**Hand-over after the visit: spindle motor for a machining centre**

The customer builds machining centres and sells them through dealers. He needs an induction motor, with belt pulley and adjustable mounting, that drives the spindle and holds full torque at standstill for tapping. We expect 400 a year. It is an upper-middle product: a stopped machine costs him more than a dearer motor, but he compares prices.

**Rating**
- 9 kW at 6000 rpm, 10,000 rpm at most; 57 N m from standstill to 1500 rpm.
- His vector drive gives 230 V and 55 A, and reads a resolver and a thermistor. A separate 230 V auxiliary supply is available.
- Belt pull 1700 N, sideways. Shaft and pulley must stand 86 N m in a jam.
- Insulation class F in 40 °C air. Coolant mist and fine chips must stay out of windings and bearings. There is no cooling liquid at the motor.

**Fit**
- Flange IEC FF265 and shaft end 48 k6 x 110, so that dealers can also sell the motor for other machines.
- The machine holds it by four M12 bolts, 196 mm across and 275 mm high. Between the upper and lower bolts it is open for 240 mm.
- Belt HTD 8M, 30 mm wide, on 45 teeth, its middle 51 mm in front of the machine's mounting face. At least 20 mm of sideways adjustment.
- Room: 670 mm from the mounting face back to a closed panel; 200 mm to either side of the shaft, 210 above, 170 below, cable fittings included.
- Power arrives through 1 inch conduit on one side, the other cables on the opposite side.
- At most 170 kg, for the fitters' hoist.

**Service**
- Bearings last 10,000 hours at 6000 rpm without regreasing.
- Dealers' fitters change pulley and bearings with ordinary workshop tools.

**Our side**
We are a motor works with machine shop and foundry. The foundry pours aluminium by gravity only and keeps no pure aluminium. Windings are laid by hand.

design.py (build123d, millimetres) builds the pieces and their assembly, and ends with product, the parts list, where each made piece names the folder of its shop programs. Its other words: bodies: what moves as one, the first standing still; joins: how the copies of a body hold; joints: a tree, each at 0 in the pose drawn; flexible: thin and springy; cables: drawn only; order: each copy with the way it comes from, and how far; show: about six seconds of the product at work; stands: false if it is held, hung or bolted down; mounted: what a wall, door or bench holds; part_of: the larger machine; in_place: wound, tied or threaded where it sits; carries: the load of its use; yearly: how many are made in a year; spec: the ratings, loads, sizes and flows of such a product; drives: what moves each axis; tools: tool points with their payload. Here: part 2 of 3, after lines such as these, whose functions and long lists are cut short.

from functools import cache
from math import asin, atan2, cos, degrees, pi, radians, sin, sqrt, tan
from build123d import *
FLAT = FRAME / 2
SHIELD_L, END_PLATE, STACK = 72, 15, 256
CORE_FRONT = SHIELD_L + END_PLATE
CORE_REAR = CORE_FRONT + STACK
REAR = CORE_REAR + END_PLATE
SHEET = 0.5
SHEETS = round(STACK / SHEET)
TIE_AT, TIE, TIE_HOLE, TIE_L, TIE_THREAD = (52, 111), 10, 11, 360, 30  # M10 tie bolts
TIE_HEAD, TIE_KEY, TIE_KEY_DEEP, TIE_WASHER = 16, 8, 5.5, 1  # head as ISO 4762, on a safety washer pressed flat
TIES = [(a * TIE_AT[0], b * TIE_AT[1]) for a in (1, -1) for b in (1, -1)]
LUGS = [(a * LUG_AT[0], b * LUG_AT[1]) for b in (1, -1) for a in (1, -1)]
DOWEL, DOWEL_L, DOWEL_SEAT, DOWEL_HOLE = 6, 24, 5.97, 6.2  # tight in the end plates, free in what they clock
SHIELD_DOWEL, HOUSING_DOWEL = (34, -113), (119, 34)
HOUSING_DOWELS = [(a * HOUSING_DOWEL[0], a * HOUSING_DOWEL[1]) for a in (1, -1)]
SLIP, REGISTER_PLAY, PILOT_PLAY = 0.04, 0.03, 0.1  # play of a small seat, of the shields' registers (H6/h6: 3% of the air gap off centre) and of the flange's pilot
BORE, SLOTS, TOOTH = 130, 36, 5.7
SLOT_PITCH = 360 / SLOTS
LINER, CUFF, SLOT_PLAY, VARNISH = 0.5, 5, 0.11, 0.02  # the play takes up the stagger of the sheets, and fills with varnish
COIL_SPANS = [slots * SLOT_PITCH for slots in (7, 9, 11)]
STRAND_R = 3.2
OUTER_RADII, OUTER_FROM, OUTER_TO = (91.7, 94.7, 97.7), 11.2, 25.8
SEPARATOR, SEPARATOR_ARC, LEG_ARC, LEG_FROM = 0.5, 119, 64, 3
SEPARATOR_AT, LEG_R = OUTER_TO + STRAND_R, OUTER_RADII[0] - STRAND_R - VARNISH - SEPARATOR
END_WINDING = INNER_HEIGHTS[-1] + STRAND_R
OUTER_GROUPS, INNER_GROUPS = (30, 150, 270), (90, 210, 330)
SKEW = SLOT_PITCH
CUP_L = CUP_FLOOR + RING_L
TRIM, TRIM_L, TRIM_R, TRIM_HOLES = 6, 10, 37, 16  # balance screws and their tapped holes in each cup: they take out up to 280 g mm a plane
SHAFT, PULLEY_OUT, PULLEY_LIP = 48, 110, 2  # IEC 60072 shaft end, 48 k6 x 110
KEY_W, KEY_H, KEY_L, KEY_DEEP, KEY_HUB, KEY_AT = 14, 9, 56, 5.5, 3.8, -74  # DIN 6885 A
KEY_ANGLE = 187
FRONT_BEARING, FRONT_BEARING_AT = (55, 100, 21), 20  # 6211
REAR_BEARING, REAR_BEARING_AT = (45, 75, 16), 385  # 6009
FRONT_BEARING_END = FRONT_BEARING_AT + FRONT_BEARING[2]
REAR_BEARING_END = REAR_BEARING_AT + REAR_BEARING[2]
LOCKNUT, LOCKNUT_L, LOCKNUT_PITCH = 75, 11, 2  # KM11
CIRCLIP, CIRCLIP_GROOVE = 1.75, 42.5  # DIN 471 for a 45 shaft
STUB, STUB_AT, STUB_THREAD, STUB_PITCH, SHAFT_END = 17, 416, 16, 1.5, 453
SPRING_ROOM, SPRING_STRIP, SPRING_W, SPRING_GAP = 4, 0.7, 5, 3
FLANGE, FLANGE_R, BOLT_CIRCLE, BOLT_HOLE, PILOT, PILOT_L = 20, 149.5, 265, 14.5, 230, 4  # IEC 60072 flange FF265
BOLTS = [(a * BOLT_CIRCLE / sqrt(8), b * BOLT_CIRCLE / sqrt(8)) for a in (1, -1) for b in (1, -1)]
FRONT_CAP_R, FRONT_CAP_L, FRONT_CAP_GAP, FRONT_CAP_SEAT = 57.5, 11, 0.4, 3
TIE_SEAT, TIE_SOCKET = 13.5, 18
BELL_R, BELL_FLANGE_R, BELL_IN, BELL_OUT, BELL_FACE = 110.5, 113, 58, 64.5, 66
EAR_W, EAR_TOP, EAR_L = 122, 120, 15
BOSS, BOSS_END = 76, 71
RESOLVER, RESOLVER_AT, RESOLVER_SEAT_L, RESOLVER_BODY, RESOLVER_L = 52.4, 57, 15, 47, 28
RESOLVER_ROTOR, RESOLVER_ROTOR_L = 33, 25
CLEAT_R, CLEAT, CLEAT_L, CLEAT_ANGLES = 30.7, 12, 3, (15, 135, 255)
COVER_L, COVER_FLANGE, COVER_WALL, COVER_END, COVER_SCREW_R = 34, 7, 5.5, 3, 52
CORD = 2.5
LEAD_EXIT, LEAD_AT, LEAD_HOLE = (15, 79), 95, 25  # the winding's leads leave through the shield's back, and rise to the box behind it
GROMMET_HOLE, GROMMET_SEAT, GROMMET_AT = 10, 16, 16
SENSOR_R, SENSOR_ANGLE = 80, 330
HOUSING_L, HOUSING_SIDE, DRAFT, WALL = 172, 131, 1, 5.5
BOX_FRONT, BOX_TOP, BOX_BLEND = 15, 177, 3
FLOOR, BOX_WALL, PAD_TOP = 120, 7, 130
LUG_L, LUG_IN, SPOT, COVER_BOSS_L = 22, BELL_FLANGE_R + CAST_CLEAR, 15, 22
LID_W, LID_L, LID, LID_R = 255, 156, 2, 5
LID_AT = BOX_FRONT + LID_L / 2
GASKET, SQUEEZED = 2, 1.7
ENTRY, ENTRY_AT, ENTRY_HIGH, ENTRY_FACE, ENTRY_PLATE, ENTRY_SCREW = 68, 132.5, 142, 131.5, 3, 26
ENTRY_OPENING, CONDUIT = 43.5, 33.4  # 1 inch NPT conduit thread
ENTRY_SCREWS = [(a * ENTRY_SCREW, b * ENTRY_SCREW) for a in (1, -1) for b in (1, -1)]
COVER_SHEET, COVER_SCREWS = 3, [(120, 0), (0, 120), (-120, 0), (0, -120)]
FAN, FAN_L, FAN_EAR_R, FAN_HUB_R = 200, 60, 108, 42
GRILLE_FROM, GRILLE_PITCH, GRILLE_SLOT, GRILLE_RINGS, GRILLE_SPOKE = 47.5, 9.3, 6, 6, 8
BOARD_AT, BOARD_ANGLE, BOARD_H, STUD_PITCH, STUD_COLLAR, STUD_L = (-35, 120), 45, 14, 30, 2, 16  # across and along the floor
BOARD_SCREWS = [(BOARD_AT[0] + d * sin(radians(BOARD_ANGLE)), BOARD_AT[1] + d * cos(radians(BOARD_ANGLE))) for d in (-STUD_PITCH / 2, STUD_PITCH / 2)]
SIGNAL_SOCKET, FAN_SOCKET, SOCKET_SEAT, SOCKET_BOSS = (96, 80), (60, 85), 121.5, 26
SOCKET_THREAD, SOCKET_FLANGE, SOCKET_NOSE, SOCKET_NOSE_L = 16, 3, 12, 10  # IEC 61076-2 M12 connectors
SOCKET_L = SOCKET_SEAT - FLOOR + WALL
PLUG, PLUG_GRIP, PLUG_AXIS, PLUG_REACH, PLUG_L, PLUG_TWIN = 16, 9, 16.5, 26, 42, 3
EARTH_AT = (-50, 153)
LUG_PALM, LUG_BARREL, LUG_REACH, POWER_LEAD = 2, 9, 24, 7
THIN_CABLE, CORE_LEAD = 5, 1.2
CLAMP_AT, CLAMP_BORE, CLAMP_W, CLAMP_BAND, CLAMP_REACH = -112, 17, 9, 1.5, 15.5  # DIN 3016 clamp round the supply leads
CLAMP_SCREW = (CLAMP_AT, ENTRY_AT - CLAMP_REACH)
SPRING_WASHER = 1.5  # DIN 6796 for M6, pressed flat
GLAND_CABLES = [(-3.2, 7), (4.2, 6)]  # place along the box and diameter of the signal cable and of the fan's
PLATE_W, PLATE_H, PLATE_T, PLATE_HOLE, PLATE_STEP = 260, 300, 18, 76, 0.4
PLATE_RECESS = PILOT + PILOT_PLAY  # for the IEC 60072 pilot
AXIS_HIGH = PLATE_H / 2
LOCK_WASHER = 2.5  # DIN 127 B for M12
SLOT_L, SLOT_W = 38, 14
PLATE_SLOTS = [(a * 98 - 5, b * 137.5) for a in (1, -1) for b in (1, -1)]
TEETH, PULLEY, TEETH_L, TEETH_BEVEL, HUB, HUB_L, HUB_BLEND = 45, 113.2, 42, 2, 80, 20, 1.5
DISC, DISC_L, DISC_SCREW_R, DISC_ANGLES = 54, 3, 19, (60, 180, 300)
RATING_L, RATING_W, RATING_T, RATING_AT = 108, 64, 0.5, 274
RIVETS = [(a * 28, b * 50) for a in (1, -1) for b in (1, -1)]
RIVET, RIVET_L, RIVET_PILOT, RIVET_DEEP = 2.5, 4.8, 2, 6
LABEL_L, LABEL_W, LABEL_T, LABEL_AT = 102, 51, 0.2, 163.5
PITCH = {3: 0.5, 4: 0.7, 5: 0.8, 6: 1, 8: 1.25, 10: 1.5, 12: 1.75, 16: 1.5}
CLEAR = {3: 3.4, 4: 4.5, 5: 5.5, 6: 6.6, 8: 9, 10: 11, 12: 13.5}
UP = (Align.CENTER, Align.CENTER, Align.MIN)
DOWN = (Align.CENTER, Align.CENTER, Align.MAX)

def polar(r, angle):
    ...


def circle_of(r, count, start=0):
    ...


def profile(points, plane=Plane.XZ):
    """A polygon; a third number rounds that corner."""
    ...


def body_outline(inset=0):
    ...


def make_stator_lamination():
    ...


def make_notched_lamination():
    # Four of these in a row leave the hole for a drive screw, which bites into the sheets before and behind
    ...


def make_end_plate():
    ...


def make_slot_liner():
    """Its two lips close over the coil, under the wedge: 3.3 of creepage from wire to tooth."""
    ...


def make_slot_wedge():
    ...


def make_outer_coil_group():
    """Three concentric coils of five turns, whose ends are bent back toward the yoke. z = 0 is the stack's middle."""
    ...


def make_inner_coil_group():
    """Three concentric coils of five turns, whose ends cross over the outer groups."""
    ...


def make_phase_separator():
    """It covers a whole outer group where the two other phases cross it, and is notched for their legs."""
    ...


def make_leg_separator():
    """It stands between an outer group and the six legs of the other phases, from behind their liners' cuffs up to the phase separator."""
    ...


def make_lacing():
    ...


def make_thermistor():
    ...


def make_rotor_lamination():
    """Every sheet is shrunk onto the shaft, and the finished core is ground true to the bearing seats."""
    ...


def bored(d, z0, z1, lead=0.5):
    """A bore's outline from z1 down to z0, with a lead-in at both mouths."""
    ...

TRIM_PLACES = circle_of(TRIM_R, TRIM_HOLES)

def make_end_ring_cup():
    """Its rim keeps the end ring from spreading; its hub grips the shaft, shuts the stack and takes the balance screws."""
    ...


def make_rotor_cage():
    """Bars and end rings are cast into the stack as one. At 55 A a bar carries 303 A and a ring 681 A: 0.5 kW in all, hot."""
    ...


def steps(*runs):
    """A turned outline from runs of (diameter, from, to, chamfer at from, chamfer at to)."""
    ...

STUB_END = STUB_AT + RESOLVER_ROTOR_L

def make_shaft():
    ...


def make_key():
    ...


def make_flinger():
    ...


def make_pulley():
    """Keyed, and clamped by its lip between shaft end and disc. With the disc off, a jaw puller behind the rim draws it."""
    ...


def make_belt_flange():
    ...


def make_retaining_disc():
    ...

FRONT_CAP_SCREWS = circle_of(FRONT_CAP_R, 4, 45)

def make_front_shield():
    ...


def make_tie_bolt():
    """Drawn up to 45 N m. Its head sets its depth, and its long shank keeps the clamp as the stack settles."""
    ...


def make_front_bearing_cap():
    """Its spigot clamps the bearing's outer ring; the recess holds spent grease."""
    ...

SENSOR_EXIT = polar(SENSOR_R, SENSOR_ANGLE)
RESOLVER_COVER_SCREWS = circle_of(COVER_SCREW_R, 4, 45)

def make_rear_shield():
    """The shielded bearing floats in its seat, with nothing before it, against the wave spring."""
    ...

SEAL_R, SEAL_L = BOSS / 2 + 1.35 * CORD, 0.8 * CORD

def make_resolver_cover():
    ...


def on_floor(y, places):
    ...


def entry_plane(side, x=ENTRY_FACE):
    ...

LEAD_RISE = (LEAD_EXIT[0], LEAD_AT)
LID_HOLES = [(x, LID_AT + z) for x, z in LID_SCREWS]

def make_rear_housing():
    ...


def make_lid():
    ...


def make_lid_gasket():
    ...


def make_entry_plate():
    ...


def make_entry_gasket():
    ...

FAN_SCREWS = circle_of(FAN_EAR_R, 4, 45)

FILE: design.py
def make_rear_cover():
    with BuildPart() as cover:
        with BuildSketch():
            add(body_outline(1))
            for k in range(GRILLE_RINGS):
                r = GRILLE_FROM + k * GRILLE_PITCH
                spoke = degrees((GRILLE_SPOKE + GRILLE_SLOT) / 2 / r)
                with PolarLocations(0, 4, 45):
                    SlotArc(Edge.make_circle(r, start_angle=spoke, end_angle=90 - spoke), GRILLE_SLOT, mode=Mode.SUBTRACT)
            with Locations(*COVER_SCREWS):
                Circle(CLEAR[6] / 2, mode=Mode.SUBTRACT)
            with Locations(*FAN_SCREWS):
                Circle(CLEAR[5] / 2, mode=Mode.SUBTRACT)
        extrude(amount=COVER_SHEET)
    return cover.part


# ================================================================ plates
PLATE_TOP = [(PLATE_H / 2 - k * PLATE_STEP, PLATE_T * (3 - k - end) / 3) for k in range(3) for end in (0, 1)]


def make_tension_plate():
    """z = 0 faces the pulley. The top edge falls in two fine steps."""
    with BuildPart() as plate:
        extrude(profile([(-PLATE_H / 2, PLATE_T), (-PLATE_H / 2, 0), *PLATE_TOP[::-1]], Plane.YZ), PLATE_W / 2, both=True)
        with Locations((0, 0, PLATE_T)):
            CounterBoreHole(PLATE_HOLE / 2, PLATE_RECESS / 2, PILOT_L + 0.5)
        with BuildSketch():
            with Locations(*PLATE_SLOTS):
                SlotOverall(SLOT_L, SLOT_W)
            with Locations(*BOLTS):
                Circle(CLEAR[12] / 2)
        extrude(amount=PLATE_T, mode=Mode.SUBTRACT)
    return plate.part


def make_rating_plate():
    with BuildPart() as plate:
        with BuildSketch():
            RectangleRounded(RATING_W, RATING_L, 5)
            with Locations(*RIVETS):
                Circle(RIVET / 2 + 0.15, mode=Mode.SUBTRACT)
        extrude(amount=RATING_T)
    return plate.part


def make_service_label():
    with BuildPart() as label:
        Box(LABEL_W, LABEL_L, LABEL_T, align=UP)
    return label.part


# ================================================================ bought units
def ball_track(bore, outside, width):
    return (bore + outside) / 4, 0.15 * (outside - bore)


def make_inner_ring(bore, outside, width):
    """A ball bearing's inner ring, with the balls."""
    track, ball = ball_track(bore, outside, width)
    with BuildPart() as ring:
        revolve(profile([(bore / 2, 0, 1.5), (track - 0.65 * ball, 0), (track - 0.65 * ball, width), (bore / 2, width, 1.5)]), Axis.Z)
        with Locations(*[(x, y, width / 2) for x, y in circle_of(track, 10)]):
            Sphere(ball)
    return ring.part


def make_outer_ring(bore, outside, width, shielded=False):
    """A ball bearing's outer ring, open or with both shields."""
    track, ball = ball_track(bore, outside, width)
    land, lip = track + 0.65 * ball, track - 0.65 * ball + 0.05
    shields = [(land, width - 0.8), (lip, width - 0.8), (lip, width - 1.4), (land, width - 1.4), (land, 1.4), (lip, 1.4), (lip, 0.8), (land, 0.8)]
    with BuildPart() as ring:
        revolve(profile([(land, 0), (outside / 2, 0, 1.5), (outside / 2, width, 1.5), (land, width), *shields * shielded]), Axis.Z)
        with Locations((0, 0, width / 2)):
            Torus(track, ball + 0.03, mode=Mode.SUBTRACT)
    return ring.part


def make_bearing_locknut():
    with BuildPart() as nut:
        revolve(profile([(FRONT_BEARING[0] / 2, 0), (LOCKNUT / 2, 0), (LOCKNUT / 2, LOCKNUT_L - 2.5), (LOCKNUT / 2 - 4, LOCKNUT_L), (FRONT_BEARING[0] / 2, LOCKNUT_L)]), Axis.Z)
        with PolarLocations(LOCKNUT / 2, 4):
            Box(6, 7, LOCKNUT_L, align=UP, mode=Mode.SUBTRACT)
    return nut.part


def make_circlip():
    with BuildPart() as clip:
        with BuildSketch():
            with Locations((-1, 0)):
                Circle(CIRCLIP_GROOVE / 2 + 3.7)
            with Locations(*[(CIRCLIP_GROOVE / 2 + 3.2, y) for y in (4.3, -4.3)]):
                Circle(3.2)
                Circle(1.25, mode=Mode.SUBTRACT)
            Circle(CIRCLIP_GROOVE / 2, mode=Mode.SUBTRACT)
            Rectangle(CIRCLIP_GROOVE, 3, align=(Align.MIN, Align.CENTER), mode=Mode.SUBTRACT)
        extrude(amount=CIRCLIP)
    return clip.part


def make_wave_spring():
    r, rise = REAR_BEARING[1] / 2, (SPRING_ROOM + 0.2 - SPRING_STRIP) / 2
    with BuildPart() as wave:
        for k in range(9):
            with BuildSketch(Plane.XZ.rotated((0, 0, k * 45 / 8))):
                with Locations((r, rise * (1 + cos(k * pi / 8)))):
                    Rectangle(SPRING_W, SPRING_STRIP, align=(Align.MAX, Align.MIN))
        loft(ruled=True)
        mirror(about=Plane.XZ)
    with BuildPart() as spring:
        with PolarLocations(0, 4):
            add(wave.part)
        with Locations(Rot(0, 0, 22.5) * Pos(r, 0, 0)):
            Box(3 * SPRING_W, SPRING_GAP, 3 * SPRING_ROOM, mode=Mode.SUBTRACT)
    return spring.part


def make_resolver_stator():
    with BuildPart() as stator:
        Cylinder((RESOLVER - SLIP) / 2, RESOLVER_SEAT_L, align=UP)
        Cylinder(RESOLVER_BODY / 2, RESOLVER_L, align=UP)
        Hole(RESOLVER_ROTOR / 2 + 0.3)
    return stator.part


def make_resolver_rotor():
    with BuildPart() as rotor:
        revolve(profile(steps((RESOLVER_ROTOR, 0, RESOLVER_ROTOR_L, 0, 0)) + bored(STUB, 0, RESOLVER_ROTOR_L)), Axis.Z)
    return rotor.part


def make_cleat():
    """Its heel stands on the shield, its toe on the resolver's rim."""
    with BuildPart() as cleat:
        Cylinder(CLEAT / 2, CLEAT_L, align=UP)
        with Locations((-CLEAT_R, 0, 0)):
            Cylinder(RESOLVER / 2 + 0.5, RESOLVER_AT + RESOLVER_SEAT_L - BOSS_END, align=UP, mode=Mode.SUBTRACT)
        Hole(CLEAR[3] / 2)
    return cleat.part


def make_fan_frame():
    with BuildPart() as frame:
        Cylinder(FAN / 2, FAN_L, align=DOWN)
        with BuildSketch():
            with PolarLocations(FAN_EAR_R - 6, 4, 45):
                SlotOverall(26, 14)
        extrude(amount=-10)
        Hole(FAN / 2 - 4)
        with BuildSketch():
            Circle(FAN_HUB_R)
            with PolarLocations(FAN / 4, 4, 45):
                Rectangle(FAN / 2 - 2, GRILLE_SPOKE)
        extrude(amount=-5)
        Cylinder(FAN_HUB_R - 7, FAN_L - 12, align=DOWN)
        with Locations((0, 0, 12 - FAN_L)):
            Cylinder(4.03, 35, align=UP, mode=Mode.SUBTRACT)
        with Locations(*FAN_SCREWS):
            Hole(5 / 2)
    return frame.part


def make_fan_impeller():
    """Turning forward, it draws through the grille and blows toward the ducts."""
    with BuildPart() as blade:
        for z, turn in ((-13, 19), (-32, -2), (-51, -19)):
            with BuildSketch(Plane.XY.offset(z).rotated((0, 0, turn))):
                with Locations((FAN_HUB_R - 2, 0)):
                    Rectangle(FAN / 2 - FAN_HUB_R - 3.5, 3.5, align=(Align.MIN, Align.CENTER))
        loft()
    with BuildPart() as impeller:
        end = 5 - FAN_L
        revolve(profile([(0, end), (FAN_HUB_R, end, 3), (FAN_HUB_R, -7), (FAN_HUB_R - 6, -7), (FAN_HUB_R - 6, end + 6), (4, end + 6), (4, end + 41), (0, end + 41)]), Axis.Z)
        with PolarLocations(0, 7):
            add(blade.part)
    return impeller.part


def make_terminal_board():
    with BuildPart() as board:
        with BuildSketch():
            RectangleRounded(2 * STUD_PITCH + 26, 30, 4)
        extrude(amount=BOARD_H)
        with Locations((0, 0, BOARD_H)):
            with GridLocations(STUD_PITCH, 1, 2, 1):
                CounterBoreHole(CLEAR[5] / 2, 5, 6)
            with GridLocations(STUD_PITCH, 1, 3, 1):
                Cylinder(4, 8, align=DOWN, mode=Mode.SUBTRACT)
    return board.part


def make_terminal_stud():
    """Moulded into the board; the lugs lie on its collar."""
    with BuildPart() as stud:
        revolve(profile([(0, -8), *steps((8, -8, 0, 0, 0), (13, 0, STUD_COLLAR, 0, 0), (6, STUD_COLLAR, STUD_L, 0, 0.6)), (0, STUD_L)]), Axis.Z)
    return stud.part


def make_ring_lug():
    with BuildPart() as lug:
        with BuildSketch():
            Circle(6.5)
            Rectangle(12, LUG_BARREL - 1, align=(Align.MIN, Align.CENTER))
            Circle(3.2, mode=Mode.SUBTRACT)
        extrude(amount=LUG_PALM)
        with Locations(Pos(LUG_REACH, 0, LUG_BARREL / 2) * Rot(0, 90, 0)):
            Cylinder(LUG_BARREL / 2, LUG_REACH - 10, align=DOWN)
            Cylinder(POWER_LEAD / 2 + 0.05, LUG_REACH - 13, align=DOWN, mode=Mode.SUBTRACT)
    return lug.part


def make_cable_clamp():
    """A rubber-lined loop with its foot."""
    with BuildPart() as clamp:
        with BuildSketch():
            with Locations((CLAMP_REACH / 2, 0)):
                SlotCenterToCenter(CLAMP_REACH, CLAMP_W - 0.5)
            Circle(CLEAR[4] / 2, mode=Mode.SUBTRACT)
        extrude(amount=CLAMP_BAND)
        with Locations(Pos(CLAMP_REACH, 0, ENTRY_HIGH - PAD_TOP) * Rot(90, 0, 0)):
            Cylinder(CLAMP_BORE / 2 + 2.5, CLAMP_W)
            Cylinder(CLAMP_BORE / 2, CLAMP_W, mode=Mode.SUBTRACT)
    return clamp.part


PLUG_UP, PLUG_DOWN = SOCKET_FLANGE + SOCKET_NOSE_L - PLUG_GRIP, PLUG_GRIP - SOCKET_L - SOCKET_NOSE_L  # the plugs' mouths, from the socket's seat
PLUG_KEY = 4


def make_socket():
    """A feed-through with a keyed M12 nose at each end. Its metal shell carries the screen or the earth to the housing."""
    top, bottom = SOCKET_FLANGE + SOCKET_NOSE_L, -SOCKET_L - SOCKET_NOSE_L
    with BuildPart() as socket:
        revolve(profile([(0, bottom), *steps((SOCKET_NOSE, bottom, -SOCKET_L, 0.6, 0), (SOCKET_THREAD, -SOCKET_L, 0, 0.6, 0), (SOCKET_NOSE, 0, top, 0, 0.6)), (0, top)]), Axis.Z)
        add(prism(6, 20, 0, SOCKET_FLANGE))
        with Locations(Pos(0, 0, top), Pos(0, 0, bottom) * Rot(180, 0, 0)):
            Cylinder(PLUG_KEY + 0.2, 6, align=DOWN, mode=Mode.SUBTRACT)
            with Locations((PLUG_KEY, 0, 0)):
                Box(1.6, 1.2, 6, align=DOWN)
    return socket.part


def plug_body(length):
    """Coupling nut and keyed insert; z = 0 is the mouth."""
    with BuildPart() as body:
        revolve(profile([*steps((PLUG, 0, PLUG_GRIP + 2, 0.5, 0.5), (PLUG - 2, PLUG_GRIP + 2, length, 0, 0.5)), (0, length), (0, PLUG_GRIP - 5), (PLUG_KEY, PLUG_GRIP - 5), (PLUG_KEY, PLUG_GRIP), (SOCKET_NOSE / 2, PLUG_GRIP), (SOCKET_NOSE / 2, 0)]), Axis.Z)
        with Locations((PLUG_KEY, 0, PLUG_GRIP)):
            Box(2, 1.5, 6, align=DOWN, mode=Mode.SUBTRACT)
    return body.part


def make_angled_plug(cable_d):
    with BuildPart() as plug:
        add(plug_body(PLUG_AXIS + PLUG / 2))
        with Locations(Pos(PLUG_REACH, 0, PLUG_AXIS) * Rot(0, 90, 0)):
            Cylinder(PLUG / 2 - 2, PLUG_REACH, align=DOWN)
            Cylinder(cable_d / 2 + 0.1, PLUG_REACH / 2, align=DOWN, mode=Mode.SUBTRACT)
    return plug.part


def make_feedback_plug():
    """It takes the resolver's cable and the thermistors', and clamps both screens."""
    with BuildPart() as plug:
        add(plug_body(PLUG_L))
        with Locations((PLUG_TWIN, 0, PLUG_L), (-PLUG_TWIN, 0, PLUG_L)):
            Hole(THIN_CABLE / 2 + 0.1, PLUG_REACH / 2)
    return plug.part


LEAD_PLACES = [polar(4.6, a) for a in (90, 210, 330)]


def make_lead_bushing():
    """It is slit, and goes round the leads once their lugs have passed the hole one by one."""
    reach, r = BELL_OUT - BELL_IN + 1, LEAD_HOLE / 2 + 0.15
    with BuildPart() as bushing:
        revolve(profile([(0, -reach), (r - 0.5, -reach), (r, 1 - reach), (r, 0), (r + 2, 0), (r + 2, 3, 1), (0, 3)]), Axis.Z)
        with Locations(*LEAD_PLACES):
            Hole(POWER_LEAD / 2 + 0.1)
    return bushing.part


def make_grommet():
    r = GROMMET_HOLE / 2 + 0.1
    with BuildPart() as grommet:
        revolve(profile([(2.6, -WALL - 2.5), (r - 0.5, -WALL - 2.5), (r + 0.6, -WALL), (r, -WALL), (r, 0), (r + 2, 0), (r + 2, 2, 1), (2.6, 2)]), Axis.Z)
    return grommet.part


def prism(sides, across, z0, z1):
    """A hexagon or octagon with its corners chamfered at both ends."""
    r = across / 2
    corner = r / cos(pi / sides)
    drop = (corner - r) * tan(radians(30))
    with BuildPart() as head:
        with BuildSketch(Plane.XY.offset(z0)):
            RegularPolygon(r, sides, major_radius=False)
        extrude(amount=z1 - z0)
        revolve(profile([(0, z0), (r - 0.05, z0), (corner + 0.1, z0 + drop + 0.1), (corner + 0.1, z1 - drop - 0.1), (r - 0.05, z1), (0, z1)]), Axis.Z, mode=Mode.INTERSECT)
    return head.part


ADAPTER_L, REDUCER_L, GLAND_THREAD, GLAND_L, CONDUIT_L = 35, 10, 25, 34, 12


def make_conduit_adapter():
    with BuildPart() as adapter:
        add(prism(8, 44, 0, 9))
        Cylinder(20.8, ADAPTER_L, align=UP)
        Cylinder(CONDUIT / 2, CONDUIT_L, align=DOWN)
        with Locations((0, 0, ADAPTER_L)):
            CounterBoreHole(13.2, CONDUIT / 2 + 0.3, ADAPTER_L - 8)
        chamfer(adapter.faces().sort_by(Axis.Z)[-1].edges(), 0.7)
    return adapter.part


def make_gland_reducer():
    with BuildPart() as reducer:
        add(prism(6, 42, 0, 5))
        Cylinder(20, 7, align=UP)
        add(prism(6, 37, 6, REDUCER_L))
        Cylinder(CONDUIT / 2, CONDUIT_L, align=DOWN)
        Hole(GLAND_THREAD / 2)
    return reducer.part


def make_cable_gland():
    """Its insert seals and grips both cables."""
    with BuildPart() as gland:
        add([prism(6, 30, 0, 6), prism(6, 30, 17, 26)])
        revolve(profile([(0, -8), (GLAND_THREAD / 2, -8), (GLAND_THREAD / 2, 1), (13.5, 1), (13.5, 10), (14.8, 10), (14.8, GLAND_L, 4), (10, GLAND_L), (10, GLAND_L - 1.5), (0, GLAND_L - 1.5)]), Axis.Z)
        with Locations((0, 0, -8), (0, 0, 24)):
            Cylinder(8.5, 22, align=UP, mode=Mode.SUBTRACT)
        for along, d in GLAND_CABLES:
            with Locations((-along, 0)):
                Hole(d / 2)
    return gland.part


def make_conduit_locknut():
    with BuildPart() as nut:
        Cylinder(21, 4, align=UP)
        with PolarLocations(23, 6):
            Cylinder(3.8, 4, align=UP, mode=Mode.SUBTRACT)
        Hole(CONDUIT / 2)
    return nut.part


# ================================================================ standard parts
CAP_HEAD = {3: (5.5, 2.5), 5: (8.5, 4), 6: (10, 5), 8: (13, 6)}  # head across, key
PAN_HEAD = {3: (5.6, 2.4), 4: (8, 3.1), 5: (9.5, 3.7), 6: (12, 4.6)}  # head across, head high
HEXAGON = {6: (10, 5.2), 12: (18, 10.8), 16: (24, 8)}  # across flats, nut high


def shank(d, length):
    tip = min(0.12 * d, 0.6)
    return [(0, -length), (d / 2 - tip, -length), (d / 2, tip - length), (d / 2, 0)]


@cache
def make_cap_screw(d, length):
    head, key = CAP_HEAD[d]
    with BuildPart() as screw:
        revolve(profile([*shank(d, length), (head / 2, 0), (head / 2, 0.9 * d), (0.45 * head, d), (0, d)]), Axis.Z)
        with BuildSketch(Plane.XY.offset(d)):
            RegularPolygon(key / 2, 6, major_radius=False)
        extrude(amount=-0.55 * d, mode=Mode.SUBTRACT)
    return screw.part


@cache
def make_pan_screw(d, length):
    head, high = PAN_HEAD[d]
    with BuildPart() as screw:
        revolve(profile([*shank(d, length), (head / 2, 0), (head / 2, high, 0.55 * high), (0, high)]), Axis.Z)
        with Locations((0, 0, high)):
            for turn in (0, 90):
                Box(0.55 * head, 0.13 * head, 0.6 * high, rotation=(0, 0, turn), align=DOWN, mode=Mode.SUBTRACT)
    return screw.part


def make_balance_screw():
    with BuildPart() as screw:
        revolve(profile([*shank(TRIM, TRIM_L), (0, 0)]), Axis.Z)
        with BuildSketch():
            RegularPolygon(TRIM / 4, 6, major_radius=False)
        extrude(amount=-TRIM / 2, mode=Mode.SUBTRACT)
    return screw.part


def make_flange_bolt():
    with BuildPart() as bolt:
        revolve(profile([*shank(12, 60), (0, 0)]), Axis.Z)
        add(prism(6, HEXAGON[12][0], 0, 7.5))
    return bolt.part


@cache
def make_nut(d):
    with BuildPart() as nut:
        add(prism(6, HEXAGON[d][0], 0, HEXAGON[d][1]))
        Hole(d / 2)
    return nut.part


@cache
def make_washer(bore, outside, thick):
    with BuildPart() as washer:
        Cylinder(outside / 2, thick, align=UP)
        Hole(bore / 2)
    return washer.part


def make_lock_washer():
    """Its slit's ends are pressed level."""
    with BuildPart() as washer:
        add(make_washer(12.2, 21.1, LOCK_WASHER))
        Box(12, 0.8, LOCK_WASHER, align=(Align.MIN, Align.CENTER, Align.MIN), mode=Mode.SUBTRACT)
    return washer.part


def make_dowel():
    with BuildPart() as dowel:
        Cylinder(DOWEL / 2, DOWEL_L, align=UP)
        chamfer(dowel.edges().filter_by(GeomType.CIRCLE), 0.6)
    return dowel.part


def make_drive_screw():
    with BuildPart() as screw:
        revolve(profile([*shank(RIVET, RIVET_L), (2.2, 0), (2.2, 1.7, 1.5), (0, 1.7)]), Axis.Z)
    return screw.part


def make_o_ring():
    with BuildPart() as ring:
        Torus((BOSS + CORD) / 2, CORD / 2)
    return ring.part


# ================================================================ places
def station(x, turn=0):
    """On the shaft's axis, z toward the rear."""
    return Pos(x, 0, AXIS_HIGH) * Plane.YZ.location * Rot(0, 0, turn)


def facing_front(x, turn=0):
    """The same, turned about the upright so that z points to the pulley."""
    return station(x, turn) * Rot(0, 180, 0)


def at(x, y, z):
    """A point by its station, its distance to the far side and its height over the axis."""
    return Vector(x, y, z + AXIS_HIGH)


def in_box(place, z, turn=0):
    """Upright in the terminal box, at a place (across, along) of its floor."""
    return Pos(at(REAR + place[1], place[0], z)) * Rot(0, 0, turn)


def on_entry(side, out):
    return station(REAR) * entry_plane(side, ENTRY_FACE + out).location


FLIP = Rot(0, 180, 0)
SHEET_STATIONS = [CORE_FRONT + k * SHEET for k in range(SHEETS)]
NOTCHED = [any(abs(x + SHEET / 2 - RATING_AT - z) <= RIVET_PILOT / 2 for _, z in RIVETS) for x in SHEET_STATIONS]
CORE_MIDDLE = CORE_FRONT + STACK / 2
ENTRY_OUT = SQUEEZED + ENTRY_PLATE
LID_HIGH = BOX_TOP + SQUEEZED
STUDS = [(BOARD_AT[0] + k * STUD_PITCH * sin(radians(BOARD_ANGLE)), BOARD_AT[1] + k * STUD_PITCH * cos(radians(BOARD_ANGLE))) for k in (-1, 0, 1)]
STUD_SEAT = PAD_TOP + BOARD_H + STUD_COLLAR
LEADS = [(LEAD_RISE[0] + x, LEAD_RISE[1] - y) for x, y in LEAD_PLACES]
MOTOR_LUGS = [in_box(stud, STUD_SEAT, degrees(atan2(lead[0] - stud[0], lead[1] - stud[1]))) for stud, lead in zip(STUDS, LEADS)]
SUPPLY_LUGS = [in_box(stud, STUD_SEAT + LUG_PALM, turn) for stud, turn in zip(STUDS, (-56, -85, -90))]
EARTH_LUG = in_box(EARTH_AT, PAD_TOP, -95)
SENSORS = [station(CORE_REAR + END_WINDING, SENSOR_ANGLE + 13 * k) * Pos(SENSOR_R, 0, 0) * Rot(0, 0, -90 * k) for k in (1, -1)]
SIGNAL_SEAT, FAN_SEAT = [in_box(place, SOCKET_SEAT) for place in (SIGNAL_SOCKET, FAN_SOCKET)]
SIGNAL_PLUG, FAN_SUPPLY_PLUG = [seat * Pos(0, 0, PLUG_UP) for seat in (SIGNAL_SEAT, FAN_SEAT)]
FEEDBACK_PLUG, FAN_PLUG = [seat * Pos(0, 0, PLUG_DOWN) * Rot(180, 0, 0) for seat in (SIGNAL_SEAT, FAN_SEAT)]

if __name__ == "__main__":
    stator_lamination, notched_lamination, rotor_lamination = make_stator_lamination(), make_notched_lamination(), make_rotor_lamination()
    end_plate, liner, wedge, cup = make_end_plate(), make_slot_liner(), make_slot_wedge(), make_end_ring_cup()
    outer_coils, inner_coils, separator, lacing = make_outer_coil_group(), make_inner_coil_group(), make_phase_separator(), make_lacing()
    thermistor, dowel, cleat, grommet, lug = make_thermistor(), make_dowel(), make_cleat(), make_grommet(), make_ring_lug()
    entry_plate, entry_gasket, conduit_locknut = make_entry_plate(), make_entry_gasket(), make_conduit_locknut()
    flange_bolt, drive_screw, balance_screw, terminal_stud = make_flange_bolt(), make_drive_screw(), make_balance_screw(), make_terminal_stud()
    leg_separator, bushing, tie_bolt, lock_washer = make_leg_separator(), make_lead_bushing(), make_tie_bolt(), make_lock_washer()
    slot_places = [station(CORE_FRONT - CUFF, (k + 0.5) * SLOT_PITCH) for k in range(SLOTS)]
    stack_ends = [facing_front(CORE_FRONT), station(CORE_REAR)]
    cups = [facing_front(CORE_FRONT, -SKEW / 2), station(CORE_REAR, SKEW / 2)]
    disc_screws = [station(-PULLEY_OUT - DISC_L, KEY_ANGLE + a) * Pos(DISC_SCREW_R, 0, 0) * FLIP for a in DISC_ANGLES]
    cleats = [station(REAR + BOSS_END, a) * Pos(CLEAT_R, 0, 0) for a in CLEAT_ANGLES]
    top_face = lambda x, up=0: Pos(at(x, 0, FLAT + up)) * Rot(0, 0, 90)
    cover_face = station(REAR + HOUSING_L + COVER_SHEET)
    assembly = Compound(children=[
        *[place * end_plate for place in stack_ends],  # End plate
        *[station(x) * stator_lamination for x, notched in zip(SHEET_STATIONS, NOTCHED) if not notched],  # Stator lamination
        *[station(x) * notched_lamination for x, notched in zip(SHEET_STATIONS, NOTCHED) if notched],  # Notched lamination
        *[place * liner for place in slot_places],  # Slot liner
        *[place * wedge for place in slot_places],  # Slot wedge
        *[station(CORE_MIDDLE, a) * outer_coils for a in OUTER_GROUPS],  # Outer coil group
        *[station(CORE_MIDDLE, a) * inner_coils for a in INNER_GROUPS],  # Inner coil group
        *[end * Rot(0, 0, a) * Pos(0, 0, SEPARATOR_AT) * separator for end in stack_ends for a in OUTER_GROUPS],  # Phase separator

        *[end * Rot(0, 0, a - LEG_ARC / 2) * Pos(0, 0, LEG_FROM) * leg_separator for end in stack_ends for a in OUTER_GROUPS],  # Leg separator
        *[end * Rot(0, 0, a) * lacing for end in stack_ends for a in range(0, 360, 60)],  # Lacing
        *[place * thermistor for place in SENSORS],  # Thermistor
        *[end * Pos(*SHIELD_DOWEL) * dowel for end in stack_ends],  # Dowel
        *[station(CORE_REAR) * Pos(x, y) * dowel for x, y in HOUSING_DOWELS],  # Dowel
        station(0, KEY_ANGLE) * make_shaft(),  # Shaft-1
        *[station(x, SKEW * (x + SHEET / 2 - CORE_MIDDLE) / STACK) * rotor_lamination for x in SHEET_STATIONS],  # Rotor lamination
        *[place * cup for place in cups],  # End ring cup
        *[place * Pos(x, y, CUP_L) * balance_screw for place in cups for x, y in TRIM_PLACES[::TRIM_HOLES // 2]],  # Balance screw
        station(CORE_MIDDLE) * make_rotor_cage(),  # Rotor cage-1
        station(0) * make_flinger(),  # Flinger-1
        station(FRONT_BEARING_AT - LOCKNUT_L) * make_bearing_locknut(),  # Bearing locknut-1
        station(FRONT_BEARING_AT) * make_inner_ring(*FRONT_BEARING),  # Front bearing inner ring-1
        station(FRONT_BEARING_AT) * make_outer_ring(*FRONT_BEARING),  # Front bearing outer ring-1
        station(REAR_BEARING_AT) * make_inner_ring(*REAR_BEARING),  # Rear bearing inner ring-1
        station(REAR_BEARING_AT) * make_outer_ring(*REAR_BEARING, shielded=True),  # Rear bearing outer ring-1
        station(REAR_BEARING_END) * make_circlip(),  # Circlip-1
        station(REAR_BEARING_END - 0.2) * make_wave_spring(),  # Wave spring-1
        station(0) * make_front_shield(),  # Front shield-1
        station(FRONT_BEARING_END) * make_front_bearing_cap(),  # Front bearing cap-1
        *[station(FRONT_CAP_SEAT) * Pos(x, y) * FLIP * make_cap_screw(6, 50) for x, y in FRONT_CAP_SCREWS],  # Front cap screw
        *[station(TIE_SEAT - TIE_WASHER) * Pos(x, y) * make_washer(10.5, TIE_HEAD, TIE_WASHER) for x, y in TIES],  # Tie washer
        *[station(TIE_SEAT - TIE_WASHER) * Pos(x, y) * FLIP * tie_bolt for x, y in TIES],  # Tie bolt
        station(REAR) * make_rear_shield(),  # Rear shield-1
        station(REAR + RESOLVER_AT) * make_resolver_stator(),  # Resolver stator-1
        station(STUB_AT) * make_resolver_rotor(),  # Resolver rotor-1
        station(STUB_END) * make_nut(STUB_THREAD),  # Resolver nut-1
        *[place * cleat for place in cleats],  # Resolver cleat
        *[place * Pos(0, 0, CLEAT_L) * make_cap_screw(3, 10) for place in cleats],  # Cleat screw
        station(REAR + BELL_FACE + SEAL_L / 2) * make_o_ring(),  # O-ring-1
        station(REAR + BELL_FACE) * make_resolver_cover(),  # Resolver cover-1
        *[station(REAR + BELL_FACE + COVER_FLANGE) * Pos(x, y) * make_cap_screw(5, 16) for x, y in RESOLVER_COVER_SCREWS],  # Resolver cover screw
        station(REAR + BELL_FACE + GROMMET_AT) * Pos(BOSS / 2 + COVER_WALL - 0.3, 0, 0) * Rot(0, 90, 0) * grommet,  # Grommet-1
        station(REAR + BELL_IN + WALL) * Pos(*SENSOR_EXIT) * grommet,  # Grommet-2
        station(REAR) * make_rear_housing(),  # Rear housing-1
        *[station(REAR + LUG_L) * Pos(x, y) * make_cap_screw(8, 35) for x, y in LUGS],  # Housing screw
        station(REAR + BELL_OUT) * Pos(*LEAD_EXIT) * bushing,  # Lead bushing-1
        station(REAR) * on_floor(FLOOR, [LEAD_RISE])[0] * bushing,  # Lead bushing-2
        station(REAR + HOUSING_L) * make_rear_cover(),  # Rear cover-1
        *[cover_face * Pos(x, y) * make_pan_screw(6, 16) for x, y in COVER_SCREWS],  # Rear cover screw
        station(REAR + HOUSING_L) * make_fan_frame(),  # Fan frame-1
        station(REAR + HOUSING_L) * make_fan_impeller(),  # Fan impeller-1
        *[cover_face * Pos(x, y) * make_pan_screw(5, 12) for x, y in FAN_SCREWS],  # Fan screw
        in_box(BOARD_AT, PAD_TOP, BOARD_ANGLE) * make_terminal_board(),  # Terminal board-1
        *[in_box(stud, PAD_TOP + BOARD_H) * terminal_stud for stud in STUDS],  # Terminal stud
        *[in_box(place, PAD_TOP + BOARD_H - 6) * make_cap_screw(5, 16) for place in BOARD_SCREWS],  # Board screw
        *[place * lug for place in (*MOTOR_LUGS, *SUPPLY_LUGS, EARTH_LUG)],  # Ring lug
        *[in_box(stud, STUD_SEAT + 2 * LUG_PALM) * make_washer(6.4, 14, SPRING_WASHER) for stud in STUDS],  # Terminal washer
        in_box(EARTH_AT, PAD_TOP + LUG_PALM) * make_washer(6.4, 14, SPRING_WASHER),  # Terminal washer-4
        *[in_box(stud, STUD_SEAT + 2 * LUG_PALM + SPRING_WASHER) * make_nut(6) for stud in STUDS],  # Terminal nut
        in_box(EARTH_AT, PAD_TOP + LUG_PALM + SPRING_WASHER) * make_pan_screw(6, 12),  # Earth screw-1
        in_box(CLAMP_SCREW, PAD_TOP) * make_cable_clamp(),  # Cable clamp-1
        in_box(CLAMP_SCREW, PAD_TOP + CLAMP_BAND) * make_pan_screw(4, 8),  # Clamp screw-1
        SIGNAL_SEAT * make_socket(),  # Signal socket-1
        SIGNAL_PLUG * make_angled_plug(GLAND_CABLES[0][1]),  # Signal plug-1
        FEEDBACK_PLUG * make_feedback_plug(),  # Feedback plug-1
        FAN_SEAT * make_socket(),  # Fan socket-1
        FAN_SUPPLY_PLUG * make_angled_plug(GLAND_CABLES[1][1]),  # Fan supply plug-1
        FAN_PLUG * make_angled_plug(THIN_CABLE),  # Fan plug-1
        *[on_entry(side, SQUEEZED - GASKET) * entry_gasket for side in (-1, 1)],  # Entry gasket
        *[on_entry(side, SQUEEZED) * entry_plate for side in (-1, 1)],  # Entry plate
        *[on_entry(side, ENTRY_OUT) * Pos(x, y) * make_pan_screw(4, 12) for side in (-1, 1) for x, y in ENTRY_SCREWS],  # Entry screw
        *[on_entry(side, SQUEEZED) * FLIP * conduit_locknut for side in (-1, 1)],  # Conduit locknut
        on_entry(-1, ENTRY_OUT) * make_conduit_adapter(),  # Conduit adapter-1
        on_entry(1, ENTRY_OUT) * make_gland_reducer(),  # Gland reducer-1
        on_entry(1, ENTRY_OUT + REDUCER_L) * make_cable_gland(),  # Cable gland-1
        in_box((0, LID_AT), LID_HIGH - GASKET, 90) * make_lid_gasket(),  # Lid gasket-1
        in_box((0, LID_AT), LID_HIGH, 90) * make_lid(),  # Lid-1
        *[in_box(place, LID_HIGH + LID) * make_pan_screw(4, 12) for place in LID_HOLES],  # Lid screw
        top_face(RATING_AT) * make_rating_plate(),  # Rating plate-1
        *[top_face(RATING_AT, RATING_T) * Pos(x, y) * drive_screw for x, y in RIVETS],  # Drive screw
        top_face(LABEL_AT) * make_service_label(),  # Service label-1
        station(-PLATE_T) * make_tension_plate(),  # Tension plate-1
        *[station(-PLATE_T) * Pos(x, y) * FLIP * flange_bolt for x, y in BOLTS],  # Flange bolt
        *[station(FLANGE) * Pos(x, y) * lock_washer for x, y in BOLTS],  # Lock washer
        *[station(FLANGE + LOCK_WASHER) * Pos(x, y) * make_nut(12) for x, y in BOLTS],  # Flange nut
        station(KEY_AT, KEY_ANGLE) * Pos(SHAFT / 2 - KEY_DEEP, 0, 0) * make_key(),  # Key-1
        station(-PULLEY_OUT, KEY_ANGLE) * make_pulley(),  # Pulley-1
        station(HUB_L + TEETH_L - PULLEY_OUT) * make_belt_flange(),  # Belt flange-1
        facing_front(-PULLEY_OUT, KEY_ANGLE) * make_retaining_disc(),  # Retaining disc-1
        *[place * make_washer(5.3, 15, 1.2) for place in disc_screws],  # Disc washer
        *[place * Pos(0, 0, 1.2) * make_cap_screw(5, 16) for place in disc_screws],  # Disc screw
    ])


# ================================================================ cables
def cable(d, finish, *corners):
    """A cable in straight runs between corners: sharp ones are bent to a radius of 3.2 diameters, gentle ones sweep."""
    points = [Vector(p) for p in corners]
    ways = [(b - a).normalized() for a, b in zip(points, points[1:])]
    through = [(points[0], ways[0])]
    for last, corner, following, before, after in zip(points, points[1:], points[2:], ways, ways[1:]):
        half = radians(before.get_angle(after)) / 2
        sharp = half > radians(18)
        leg = max(3.2 * d * tan(half), 0 if sharp else 0.4 * min((corner - last).length, (following - corner).length))
        through.append((corner - before * leg, before))
        if sharp:
            through.append((corner + (after - before).normalized() * leg * tan(half / 2), (before + after).normalized()))
        through.append((corner + after * leg, after))
    through.append((points[-1], ways[-1]))
    return {"d": d, "finish": finish, "through": [["frame", [round(v, 2) for v in p], [round(v, 4) for v in way]] for p, way in through]}


def round_axis(x, r, angle):
    return at(x, *polar(r, angle))


def from_lug(place, out=0):
    """A point on the line of a lug's barrel, out beyond its mouth."""
    return (place * Pos(LUG_REACH + out, 0, LUG_BARREL / 2)).position


def from_plug(place, out):
    """A point on the line of an angled plug's cable, out beyond its end."""
    return (place * Pos(PLUG_REACH + out, 0, PLUG_AXIS)).position


def above(place, z, across=0, along=0):
    return at(REAR + place[1] + along, place[0] + across, z)


def coil_link(face, out, start, end, first):
    """A sleeved joint that runs round the end winding, from a coil group to an outer group."""
    turn = (end - start) / abs(end - start)
    high, low = face + out * (END_WINDING + 4), face + out * OUTER_TO
    r = OUTER_RADII[-1] + STRAND_R + 1.3
    begin = round_axis(low, r, start) if first == "outer" else round_axis(face + out * END_WINDING, 92, start)
    arc = [round_axis(high, r - 0.5, start + turn * 18 + (end - start - turn * 36) * k / 4) for k in range(5)]
    return cable(4.5, "yellow plastic", begin, *arc, round_axis(low, r, end))


BACK = CORE_REAR + END_WINDING
MOUTH = -ENTRY_FACE - ENTRY_OUT - ADAPTER_L
ENTRY_X = REAR + ENTRY_AT
LUG_HIGH = STUD_SEAT + LUG_BARREL / 2


def winding_lead(k, *start):
    """From its coil group along the end winding, back through the shield, and up through the box's floor to its stud."""
    across, high = LEADS[k][0], LEAD_EXIT[1] + LEAD_PLACES[k][1]
    return cable(POWER_LEAD, "black rubber", *start, at(BACK + 3, across, high), above(LEADS[k], high), above(LEADS[k], LUG_HIGH), from_lug(MOTOR_LUGS[k], -10))


winding_leads = [
    winding_lead(0, round_axis(BACK + 3, 86, 122)),
    winding_lead(1, round_axis(BACK + 3, 80, 165), round_axis(BACK + 4, 76, 135)),
    winding_lead(2, round_axis(BACK + 3, 84, 10), round_axis(BACK + 4, 86, 42)),
]


def clamped(along, up, first):
    """A supply lead's straight run through the clamp, from so far before it to the conduit adapter."""
    return [at(ENTRY_X + along * POWER_LEAD / 2, y, ENTRY_HIGH + up * POWER_LEAD / 2) for y in (CLAMP_AT + first, -146)]


supply_leads = [
    cable(POWER_LEAD, "black rubber", from_lug(SUPPLY_LUGS[0], -10), from_lug(SUPPLY_LUGS[0], 6), *clamped(-1, 1, 11), at(ENTRY_X - 1.5, MOUTH - 6, 141.5), at(485, -205, 138.5), at(472, -234, 136), at(449, -256, 134)),
    cable(POWER_LEAD, "black rubber", from_lug(SUPPLY_LUGS[1], -10), from_lug(SUPPLY_LUGS[1], 6), *clamped(-1, -1, 22), at(ENTRY_X - 1, MOUTH - 6, 134), at(484, -205, 131), at(472, -230, 128), at(452, -250, 127)),
    cable(POWER_LEAD, "black rubber", from_lug(SUPPLY_LUGS[2], -10), from_lug(SUPPLY_LUGS[2], 20), *clamped(1, 1, 16), at(ENTRY_X + 12.5, MOUTH - 4, 141), at(499, -210, 139), at(486, -243, 137), at(462, -266, 136)),
    cable(POWER_LEAD - 0.5, "#c9c21c plastic", from_lug(EARTH_LUG, -10), from_lug(EARTH_LUG, 6), *clamped(1, -1, 10), at(ENTRY_X + 5.7, MOUTH - 6, 136.5), at(491, -206, 135), at(477, -238, 131), at(449, -264, 129)),
]
SHEATHED, RESOLVER_EXIT = BACK + 14, REAR + BELL_FACE + GROMMET_AT
twin = lambda side, out: (FEEDBACK_PLUG * Pos(side * PLUG_TWIN, 0, PLUG_L + out)).position
sensor_leads = [
    *[cable(CORE_LEAD, "white plastic", (sensor * Pos(5.8, 0.7 * k, 1.3)).position, at(BACK + 1.3, SENSOR_EXIT[0] + dy, SENSOR_EXIT[1] + dz), at(SHEATHED, SENSOR_EXIT[0] + dy, SENSOR_EXIT[1] + dz))
      for (sensor, k), (dy, dz) in zip([(SENSORS[0], 1), (SENSORS[0], -1), (SENSORS[1], 1), (SENSORS[1], -1)], circle_of(1, 4, SENSOR_ANGLE + 45))],
    cable(THIN_CABLE, "white plastic", at(SHEATHED, *SENSOR_EXIT), at(twin(1, 0).X, *SENSOR_EXIT), twin(1, 30), twin(1, -8)),
]
resolver_lead = cable(THIN_CABLE, "grey plastic", at(RESOLVER_EXIT, RESOLVER_BODY / 2, 0), at(RESOLVER_EXIT, SIGNAL_SOCKET[0] - 28, 0), twin(-1, 25), twin(-1, -8))
# The fan's lead lies in a loop in the tunnel's corner: the blower draws back 150 before its plug must come off
FAN_ENTRY, FAN_LOOP = REAR + HOUSING_L - FAN_L + 8, from_plug(FAN_PLUG, 45)
fan_lead = cable(THIN_CABLE, "black plastic", from_plug(FAN_PLUG, -8), FAN_LOOP, at(FAN_LOOP.X, 114, 100), at(FAN_ENTRY, 114, 100), round_axis(FAN_ENTRY, FAN / 2, 42))
GLAND_END = ENTRY_FACE + ENTRY_OUT + REDUCER_L + GLAND_L
(SIGNAL_X, SIGNAL_D), (BLOWER_X, BLOWER_D) = [(ENTRY_X + along, d) for along, d in GLAND_CABLES]


def to_gland(plug, x, beyond):
    """A machine cable's way from its plug through the gland."""
    start = from_plug(plug, -8)
    return [start, Vector(x, start.Y, start.Z), at(x, GLAND_END + beyond, ENTRY_HIGH)]


machine_cables = [
    cable(SIGNAL_D, "black rubber", *to_gland(SIGNAL_PLUG, SIGNAL_X, 15), at(479, 195, 90), at(461, 198, 52), at(439, 203, 33)),
    cable(BLOWER_D, "black rubber", *to_gland(FAN_SUPPLY_PLUG, BLOWER_X, 14), at(490, 186, 100), at(440, 186, 85), at(397, 190, 71)),
]
coil_links = [coil_link(CORE_FRONT, -1, a + 45, a + 175, "inner") for a in INNER_GROUPS] + [coil_link(CORE_REAR, 1, a, a + 90, "outer") for a in (165, 285)]


# ================================================================ product
def copies(name, count, first=1):
    return [f"{name}-{k}" for k in range(first, first + count)]


def made(name, material, finish, **more):
    return {name: {"folder": name.lower().replace(" ", "_"), "material": material, "finish": finish, **more}}


def thread(male, d, pitch, start, end):
    return {"male": male, "d": d, "pitch": pitch, "from": list(start), "to": list(end)}


def put(names, way, travel):
    return {"put": [names] if isinstance(names, str) else names, "from": list(way), "travel": travel}


BLACK, LAMINATION = "#17181a paint", "electrical steel M400-50A"
NPT = 25.4 / 11.5
FRONT, BEHIND, TOP, NEAR, FAR = (-1, 0, 0), (1, 0, 0), (0, 0, 1), (0, -1, 0), (0, 1, 0)
STATOR_SHEETS = [f"Notched lamination-{sum(NOTCHED[:k + 1])}" if notched else f"Stator lamination-{k + 1 - sum(NOTCHED[:k])}" for k, notched in enumerate(NOTCHED)]
STATOR_CORE = ["End plate-1", *STATOR_SHEETS, "End plate-2"]
ROTOR_CORE = ["End ring cup-1", *copies("Rotor lamination", SHEETS), "End ring cup-2"]
MIDDLE_SHEET = STATOR_SHEETS[SHEETS // 2]
MAGNET_WIRE = {"bought": "enamelled copper magnet wire 1.18 mm, class F, 3 coils of 5 turns, 9 in hand", "material": "copper", "finish": "copper"}
# C3 clearance leaves the bearings 5 to 9 um after their fits and with the shaft 10 K warmer than the shields
FRONT_BALLS = {"bought": "precision ball bearing 6211-TB-P5-C3, 55 x 100 x 21, open, phenolic cage, packed with spindle grease, limiting speed 11000 rpm", "material": "bearing steel 100Cr6", "finish": "steel"}
REAR_BALLS = {"bought": "ball bearing 6009-2Z P5 C3, 45 x 75 x 16, spindle grease, limiting speed 10000 rpm", "material": "bearing steel 100Cr6", "finish": "steel"}
SOCKET_UNIT = {"material": "brass", "finish": "nickel", "grams": 25, "threads": [
    thread(True, SOCKET_THREAD, PITCH[SOCKET_THREAD], (0, 0, 0), (0, 0, -SOCKET_L)),
    *[thread(True, SOCKET_NOSE, 1, (0, 0, z), (0, 0, z + SOCKET_NOSE_L)) for z in (SOCKET_FLANGE, -SOCKET_L - SOCKET_NOSE_L)],
]}
PLUG_UNIT = {"material": "brass", "finish": "nickel", "grams": 30, "threads": [thread(False, SOCKET_NOSE, 1, (0, 0, 0), (0, 0, PLUG_GRIP))]}
RESOLVER_UNIT = {"bought": "brushless resolver size 21, frameless, 7 V 10 kHz, 20000 rpm", "material": "steel"}
BOARD_UNIT = "motor terminal board, 3 brass studs M6, 500 V 100 A"
FAN_UNIT = {"bought": "axial fan with external-rotor motor, 200 x 60, 230 V 65 W, 2800 rpm, thermally protected", "material": "aluminium"}


def coil_in(slot):
    """The coil group that lies in a slot."""
    angle = (slot + 0.5) * SLOT_PITCH
    return next(f"{kind} coil group-{k + 1}" for kind, groups in (("Outer", OUTER_GROUPS), ("Inner", INNER_GROUPS)) for k, middle in enumerate(groups) if 2 * abs((angle - middle + 180) % 360 - 180) in COIL_SPANS)


def group_at(kind, angle):
    middles = {"Outer": OUTER_GROUPS, "Inner": INNER_GROUPS}[kind]
    return f"{kind} coil group-{min(range(3), key=lambda k: abs((angle - middles[k] + 180) % 360 - 180)) + 1}"


def at_both_ends(angles):
    """The angles round the shaft of the copies at the front end, then of those at the rear."""
    return [180 - a for a in angles] + list(angles)


def into_pocket(name, y, z):
    return {"put": [name], "path": [[23, 0, 0], [0, y / 2, z / 2]]}


product = {
    "name": "Induction spindle servo motor, 9 kW",
    "yearly": 400,
    "part_of": "spindle drive of a machining centre",
    "stands": False,
    "mounted": ["Tension plate-1"],
    "pieces": {
        **made("Stator lamination", LAMINATION, BLACK),  # the sheets come with their insulating varnish, and only the stack's outside is painted
        **made("Notched lamination", LAMINATION, BLACK),
        **made("End plate", "mild steel S235", BLACK),
        **made("Slot liner", "PPSU", "white plastic"),
        **made("Slot wedge", "PPS-GF40", "#8a5a2b plastic"),
        **made("Phase separator", "PPSU", "white plastic"),
        **made("Leg separator", "PPSU", "white plastic"),
        **made("Rotor lamination", LAMINATION, "steel"),
        **made("End ring cup", "steel C45", "steel"),
        **made("Rotor cage", "aluminium A356", "aluminium"),
        **made("Shaft", "alloy steel 42CrMo4", "steel"),
        **made("Flinger", "free-cutting steel 11SMnPb30", "blackened steel"),
        **made("Front shield", "cast iron", BLACK),
        **made("Front bearing cap", "cast iron", "cast iron"),
        **made("Tie bolt", "alloy steel 42CrMo4", "blackened steel", threads=[thread(True, TIE, PITCH[TIE], (0, 0, -TIE_L), (0, 0, TIE_THREAD - TIE_L))]),
        **made("Rear shield", "cast iron", BLACK, threads=[thread(False, TIE, PITCH[TIE], (x, y, 0), (x, y, EAR_L)) for x, y in TIES]),
        **made("Resolver cover", "aluminium 6061-T6", "aluminium"),
        **made("Rear housing", "aluminium A356", "#232427 paint"),
        **made("Rear cover", "steel DC01", BLACK),
        **made("Lid", "aluminium 5052-H32", "#34353b paint"),
        **made("Lid gasket", "silicone", "#d2482a rubber"),
        **made("Entry plate", "steel DC01", BLACK),
        **made("Entry gasket", "rubber NBR", "black rubber"),
        **made("Rating plate", "brass C260", "brass"),
        **made("Service label", "PET", "white plastic"),
        **made("Tension plate", "mild steel S235", "blackened steel"),
        **made("Pulley", "steel C45", "steel"),
        **made("Belt flange", "mild steel S235", "steel"),
        **made("Retaining disc", "steel C45", "steel"),
        "Outer coil group": {**MAGNET_WIRE, "grams": 1150},
        "Inner coil group": {**MAGNET_WIRE, "grams": 1200},
        "Lacing": {"bought": "polyester lacing tape 4 x 0.4, class F", "material": "webbing", "finish": "white fabric", "grams": 0.3},
        "Thermistor": {"bought": "NTC thermistor 10 kohm, 180 C, sleeved", "finish": "blue plastic", "grams": 1},
        "Front bearing inner ring": {**FRONT_BALLS, "grams": 330},
        "Front bearing outer ring": {**FRONT_BALLS, "grams": 280},
        "Rear bearing inner ring": {**REAR_BALLS, "grams": 130},
        "Rear bearing outer ring": {**REAR_BALLS, "grams": 120},
        "Bearing locknut": {"bought": "self-locking bearing locknut KM11, M55 x 2", "material": "steel", "finish": "blackened steel", "grams": 160, "threads": [thread(False, FRONT_BEARING[0], LOCKNUT_PITCH, (0, 0, 0), (0, 0, LOCKNUT_L))]},
        "Circlip": {"bought": "circlip DIN 471 45 x 1.75", "material": "spring steel", "finish": "blackened steel", "grams": 7.5, "flexible": True},
        "Wave spring": {"bought": "gap-type wave spring for a 75 bore, 75 x 65 x 0.7, four waves, free height 5.8, 220 N at 4", "material": "spring steel", "finish": "blackened steel", "grams": 6, "flexible": True},
        "Key": {"bought": "parallel key DIN 6885 A 14 x 9 x 56", "material": "steel C45", "finish": "steel", "grams": 52},
        "Resolver stator": {**RESOLVER_UNIT, "finish": "aluminium", "grams": 200},
        "Resolver rotor": {**RESOLVER_UNIT, "finish": "copper", "grams": 90},
        "Resolver cleat": {"bought": "servo mounting cleat for M3", "material": "stainless steel 304", "finish": "stainless steel", "grams": 2},
        "Fan frame": {**FAN_UNIT, "finish": "black paint", "grams": 1200, "threads": [thread(False, 5, PITCH[5], (x, y, 0), (x, y, -10)) for x, y in FAN_SCREWS]},
        "Fan impeller": {**FAN_UNIT, "finish": "black plastic", "grams": 450},
        "Terminal board": {"bought": BOARD_UNIT, "material": "bakelite", "finish": "#6b3b22 plastic", "grams": 50},
        "Terminal stud": {"bought": BOARD_UNIT, "material": "brass", "finish": "brass", "grams": 9, "threads": [thread(True, 6, PITCH[6], (0, 0, STUD_COLLAR), (0, 0, STUD_L))]},
        "Signal socket": {"bought": "M12 feed-through socket, A-coded, 12-pole, screened, M16 x 1.5 with face seal", **SOCKET_UNIT},
        "Signal plug": {"bought": "M12 angled plug, A-coded, 12-pole, with screen clamp", **PLUG_UNIT},
        "Feedback plug": {"bought": "M12 straight plug, A-coded, 12-pole, crimp contacts, two cable entries with screen clamp", **PLUG_UNIT},
        "Fan socket": {"bought": "M12 feed-through socket, S-coded, 2 poles and earth, 630 V 12 A, M16 x 1.5 with face seal", **SOCKET_UNIT},
        "Fan supply plug": {"bought": "M12 angled plug, S-coded, female, 2 poles and earth, 630 V 12 A", **PLUG_UNIT},
        "Fan plug": {"bought": "M12 angled plug, S-coded, male, 2 poles and earth, 630 V 12 A", **PLUG_UNIT},
        "Ring lug": {"bought": "crimp ring lug 16 mm2 M6, tinned copper", "material": "copper", "finish": "tin", "grams": 6},
        "Lead bushing": {"bought": "slit silicone lead-through bushing 25, three holes", "material": "silicone", "finish": "black rubber", "grams": 5},
        "Grommet": {"bought": "rubber grommet 10 x 5", "material": "rubber NBR", "finish": "black rubber", "grams": 1},
        "Conduit adapter": {"bought": "PVC male conduit adapter 1 inch NPT, with face seal", "material": "PVC", "finish": "#53677a plastic", "grams": 30, "threads": [thread(True, CONDUIT, NPT, (0, 0, 0), (0, 0, -CONDUIT_L))]},
        "Gland reducer": {"bought": "reducer 1 inch NPT to M25 x 1.5, blackened brass, with face seal", "material": "brass", "finish": "blackened steel", "grams": 95, "threads": [thread(True, CONDUIT, NPT, (0, 0, 0), (0, 0, -CONDUIT_L)), thread(False, GLAND_THREAD, 1.5, (0, 0, REDUCER_L), (0, 0, 0))]},
        "Cable gland": {"bought": "cable gland M25 x 1.5, nickel-plated brass, two-cable insert", "material": "brass", "finish": "nickel", "grams": 75, "threads": [thread(True, GLAND_THREAD, 1.5, (0, 0, 0), (0, 0, -8))]},
        "Conduit locknut": {"bought": "conduit locknut 1 inch NPT", "material": "steel", "finish": "zinc steel", "grams": 12, "threads": [thread(False, CONDUIT, NPT, (0, 0, 0), (0, 0, 4))]},
        "Drive screw": {"bought": "round-head drive screw type U No. 2 x 3/16", "material": "steel", "finish": "nickel", "grams": 0.3, "threads": [thread(True, RIVET, -0.5, (0, 0, 0), (0, 0, -RIVET_L))]},
        "Lock washer": {"bought": "spring lock washer DIN 127 B 12", "material": "spring steel", "finish": "blackened steel", "grams": 4},
        "Disc washer": {"bought": "large washer ISO 7093 M5", "material": "steel", "finish": "steel", "grams": 1.5},
        "O-ring": {"bought": f"ORING {BOSS}x{CORD}"},
        "Dowel": {"bought": f"ISO2338 {DOWEL}x{DOWEL_L}"},
        "Tie washer": {"bought": "ribbed safety washer DIN 9250 S 10", "material": "spring steel", "finish": "blackened steel", "grams": 0.9},
        "Balance screw": {"bought": f"ISO4026 M{TRIM}x{TRIM_L} with locking patch"},
        "Front cap screw": {"bought": "ISO4762 M6x50 with locking patch"},
        "Resolver nut": {"bought": "ISO4035 M16x1.5 with locking patch"},
        "Cleat screw": {"bought": "ISO4762 M3x10 with locking patch"},
        "Resolver cover screw": {"bought": "ISO4762 M5x16 with locking patch"},
        "Housing screw": {"bought": "ISO4762 M8x35 with locking patch"},
        "Rear cover screw": {"bought": "ISO7045 M6x16 with locking patch"},
        "Fan screw": {"bought": "ISO7045 M5x12 with locking patch"},
        "Board screw": {"bought": "ISO4762 M5x16"},
        "Terminal washer": {"bought": "conical spring washer DIN 6796 6", "material": "spring steel", "finish": "zinc steel", "grams": 1.4},
        "Terminal nut": {"bought": "ISO4032 M6", "finish": "brass"},
        "Earth screw": {"bought": "ISO7045 M6x12"},
        "Cable clamp": {"bought": "rubber-lined cable clamp DIN 3016-1 17 x 9", "material": "steel", "finish": "zinc steel", "grams": 7},
        "Clamp screw": {"bought": "ISO7045 M4x8 with locking patch"},
        "Entry screw": {"bought": "ISO7045 M4x12"},
        "Lid screw": {"bought": "ISO7045 M4x12"},
        "Flange bolt": {"bought": "ISO4017 M12x60", "finish": "blackened steel"},
        "Flange nut": {"bought": "ISO4032 M12", "finish": "blackened steel"},
        "Disc screw": {"bought": "ISO4762 M5x16 with locking patch", "finish": "blackened steel"},
    },
    "bodies": {
        "frame": [],
        "rotor": ["Shaft-1", *ROTOR_CORE, "Rotor cage-1", *copies("Balance screw", 4), "Flinger-1", "Bearing locknut-1", "Front bearing inner ring-1", "Rear bearing inner ring-1", "Circlip-1", "Resolver rotor-1", "Resolver nut-1", "Key-1", "Pulley-1", "Belt flange-1", "Retaining disc-1", *copies("Disc washer", 3), *copies("Disc screw", 3)],
        "impeller": ["Fan impeller-1"],
    },
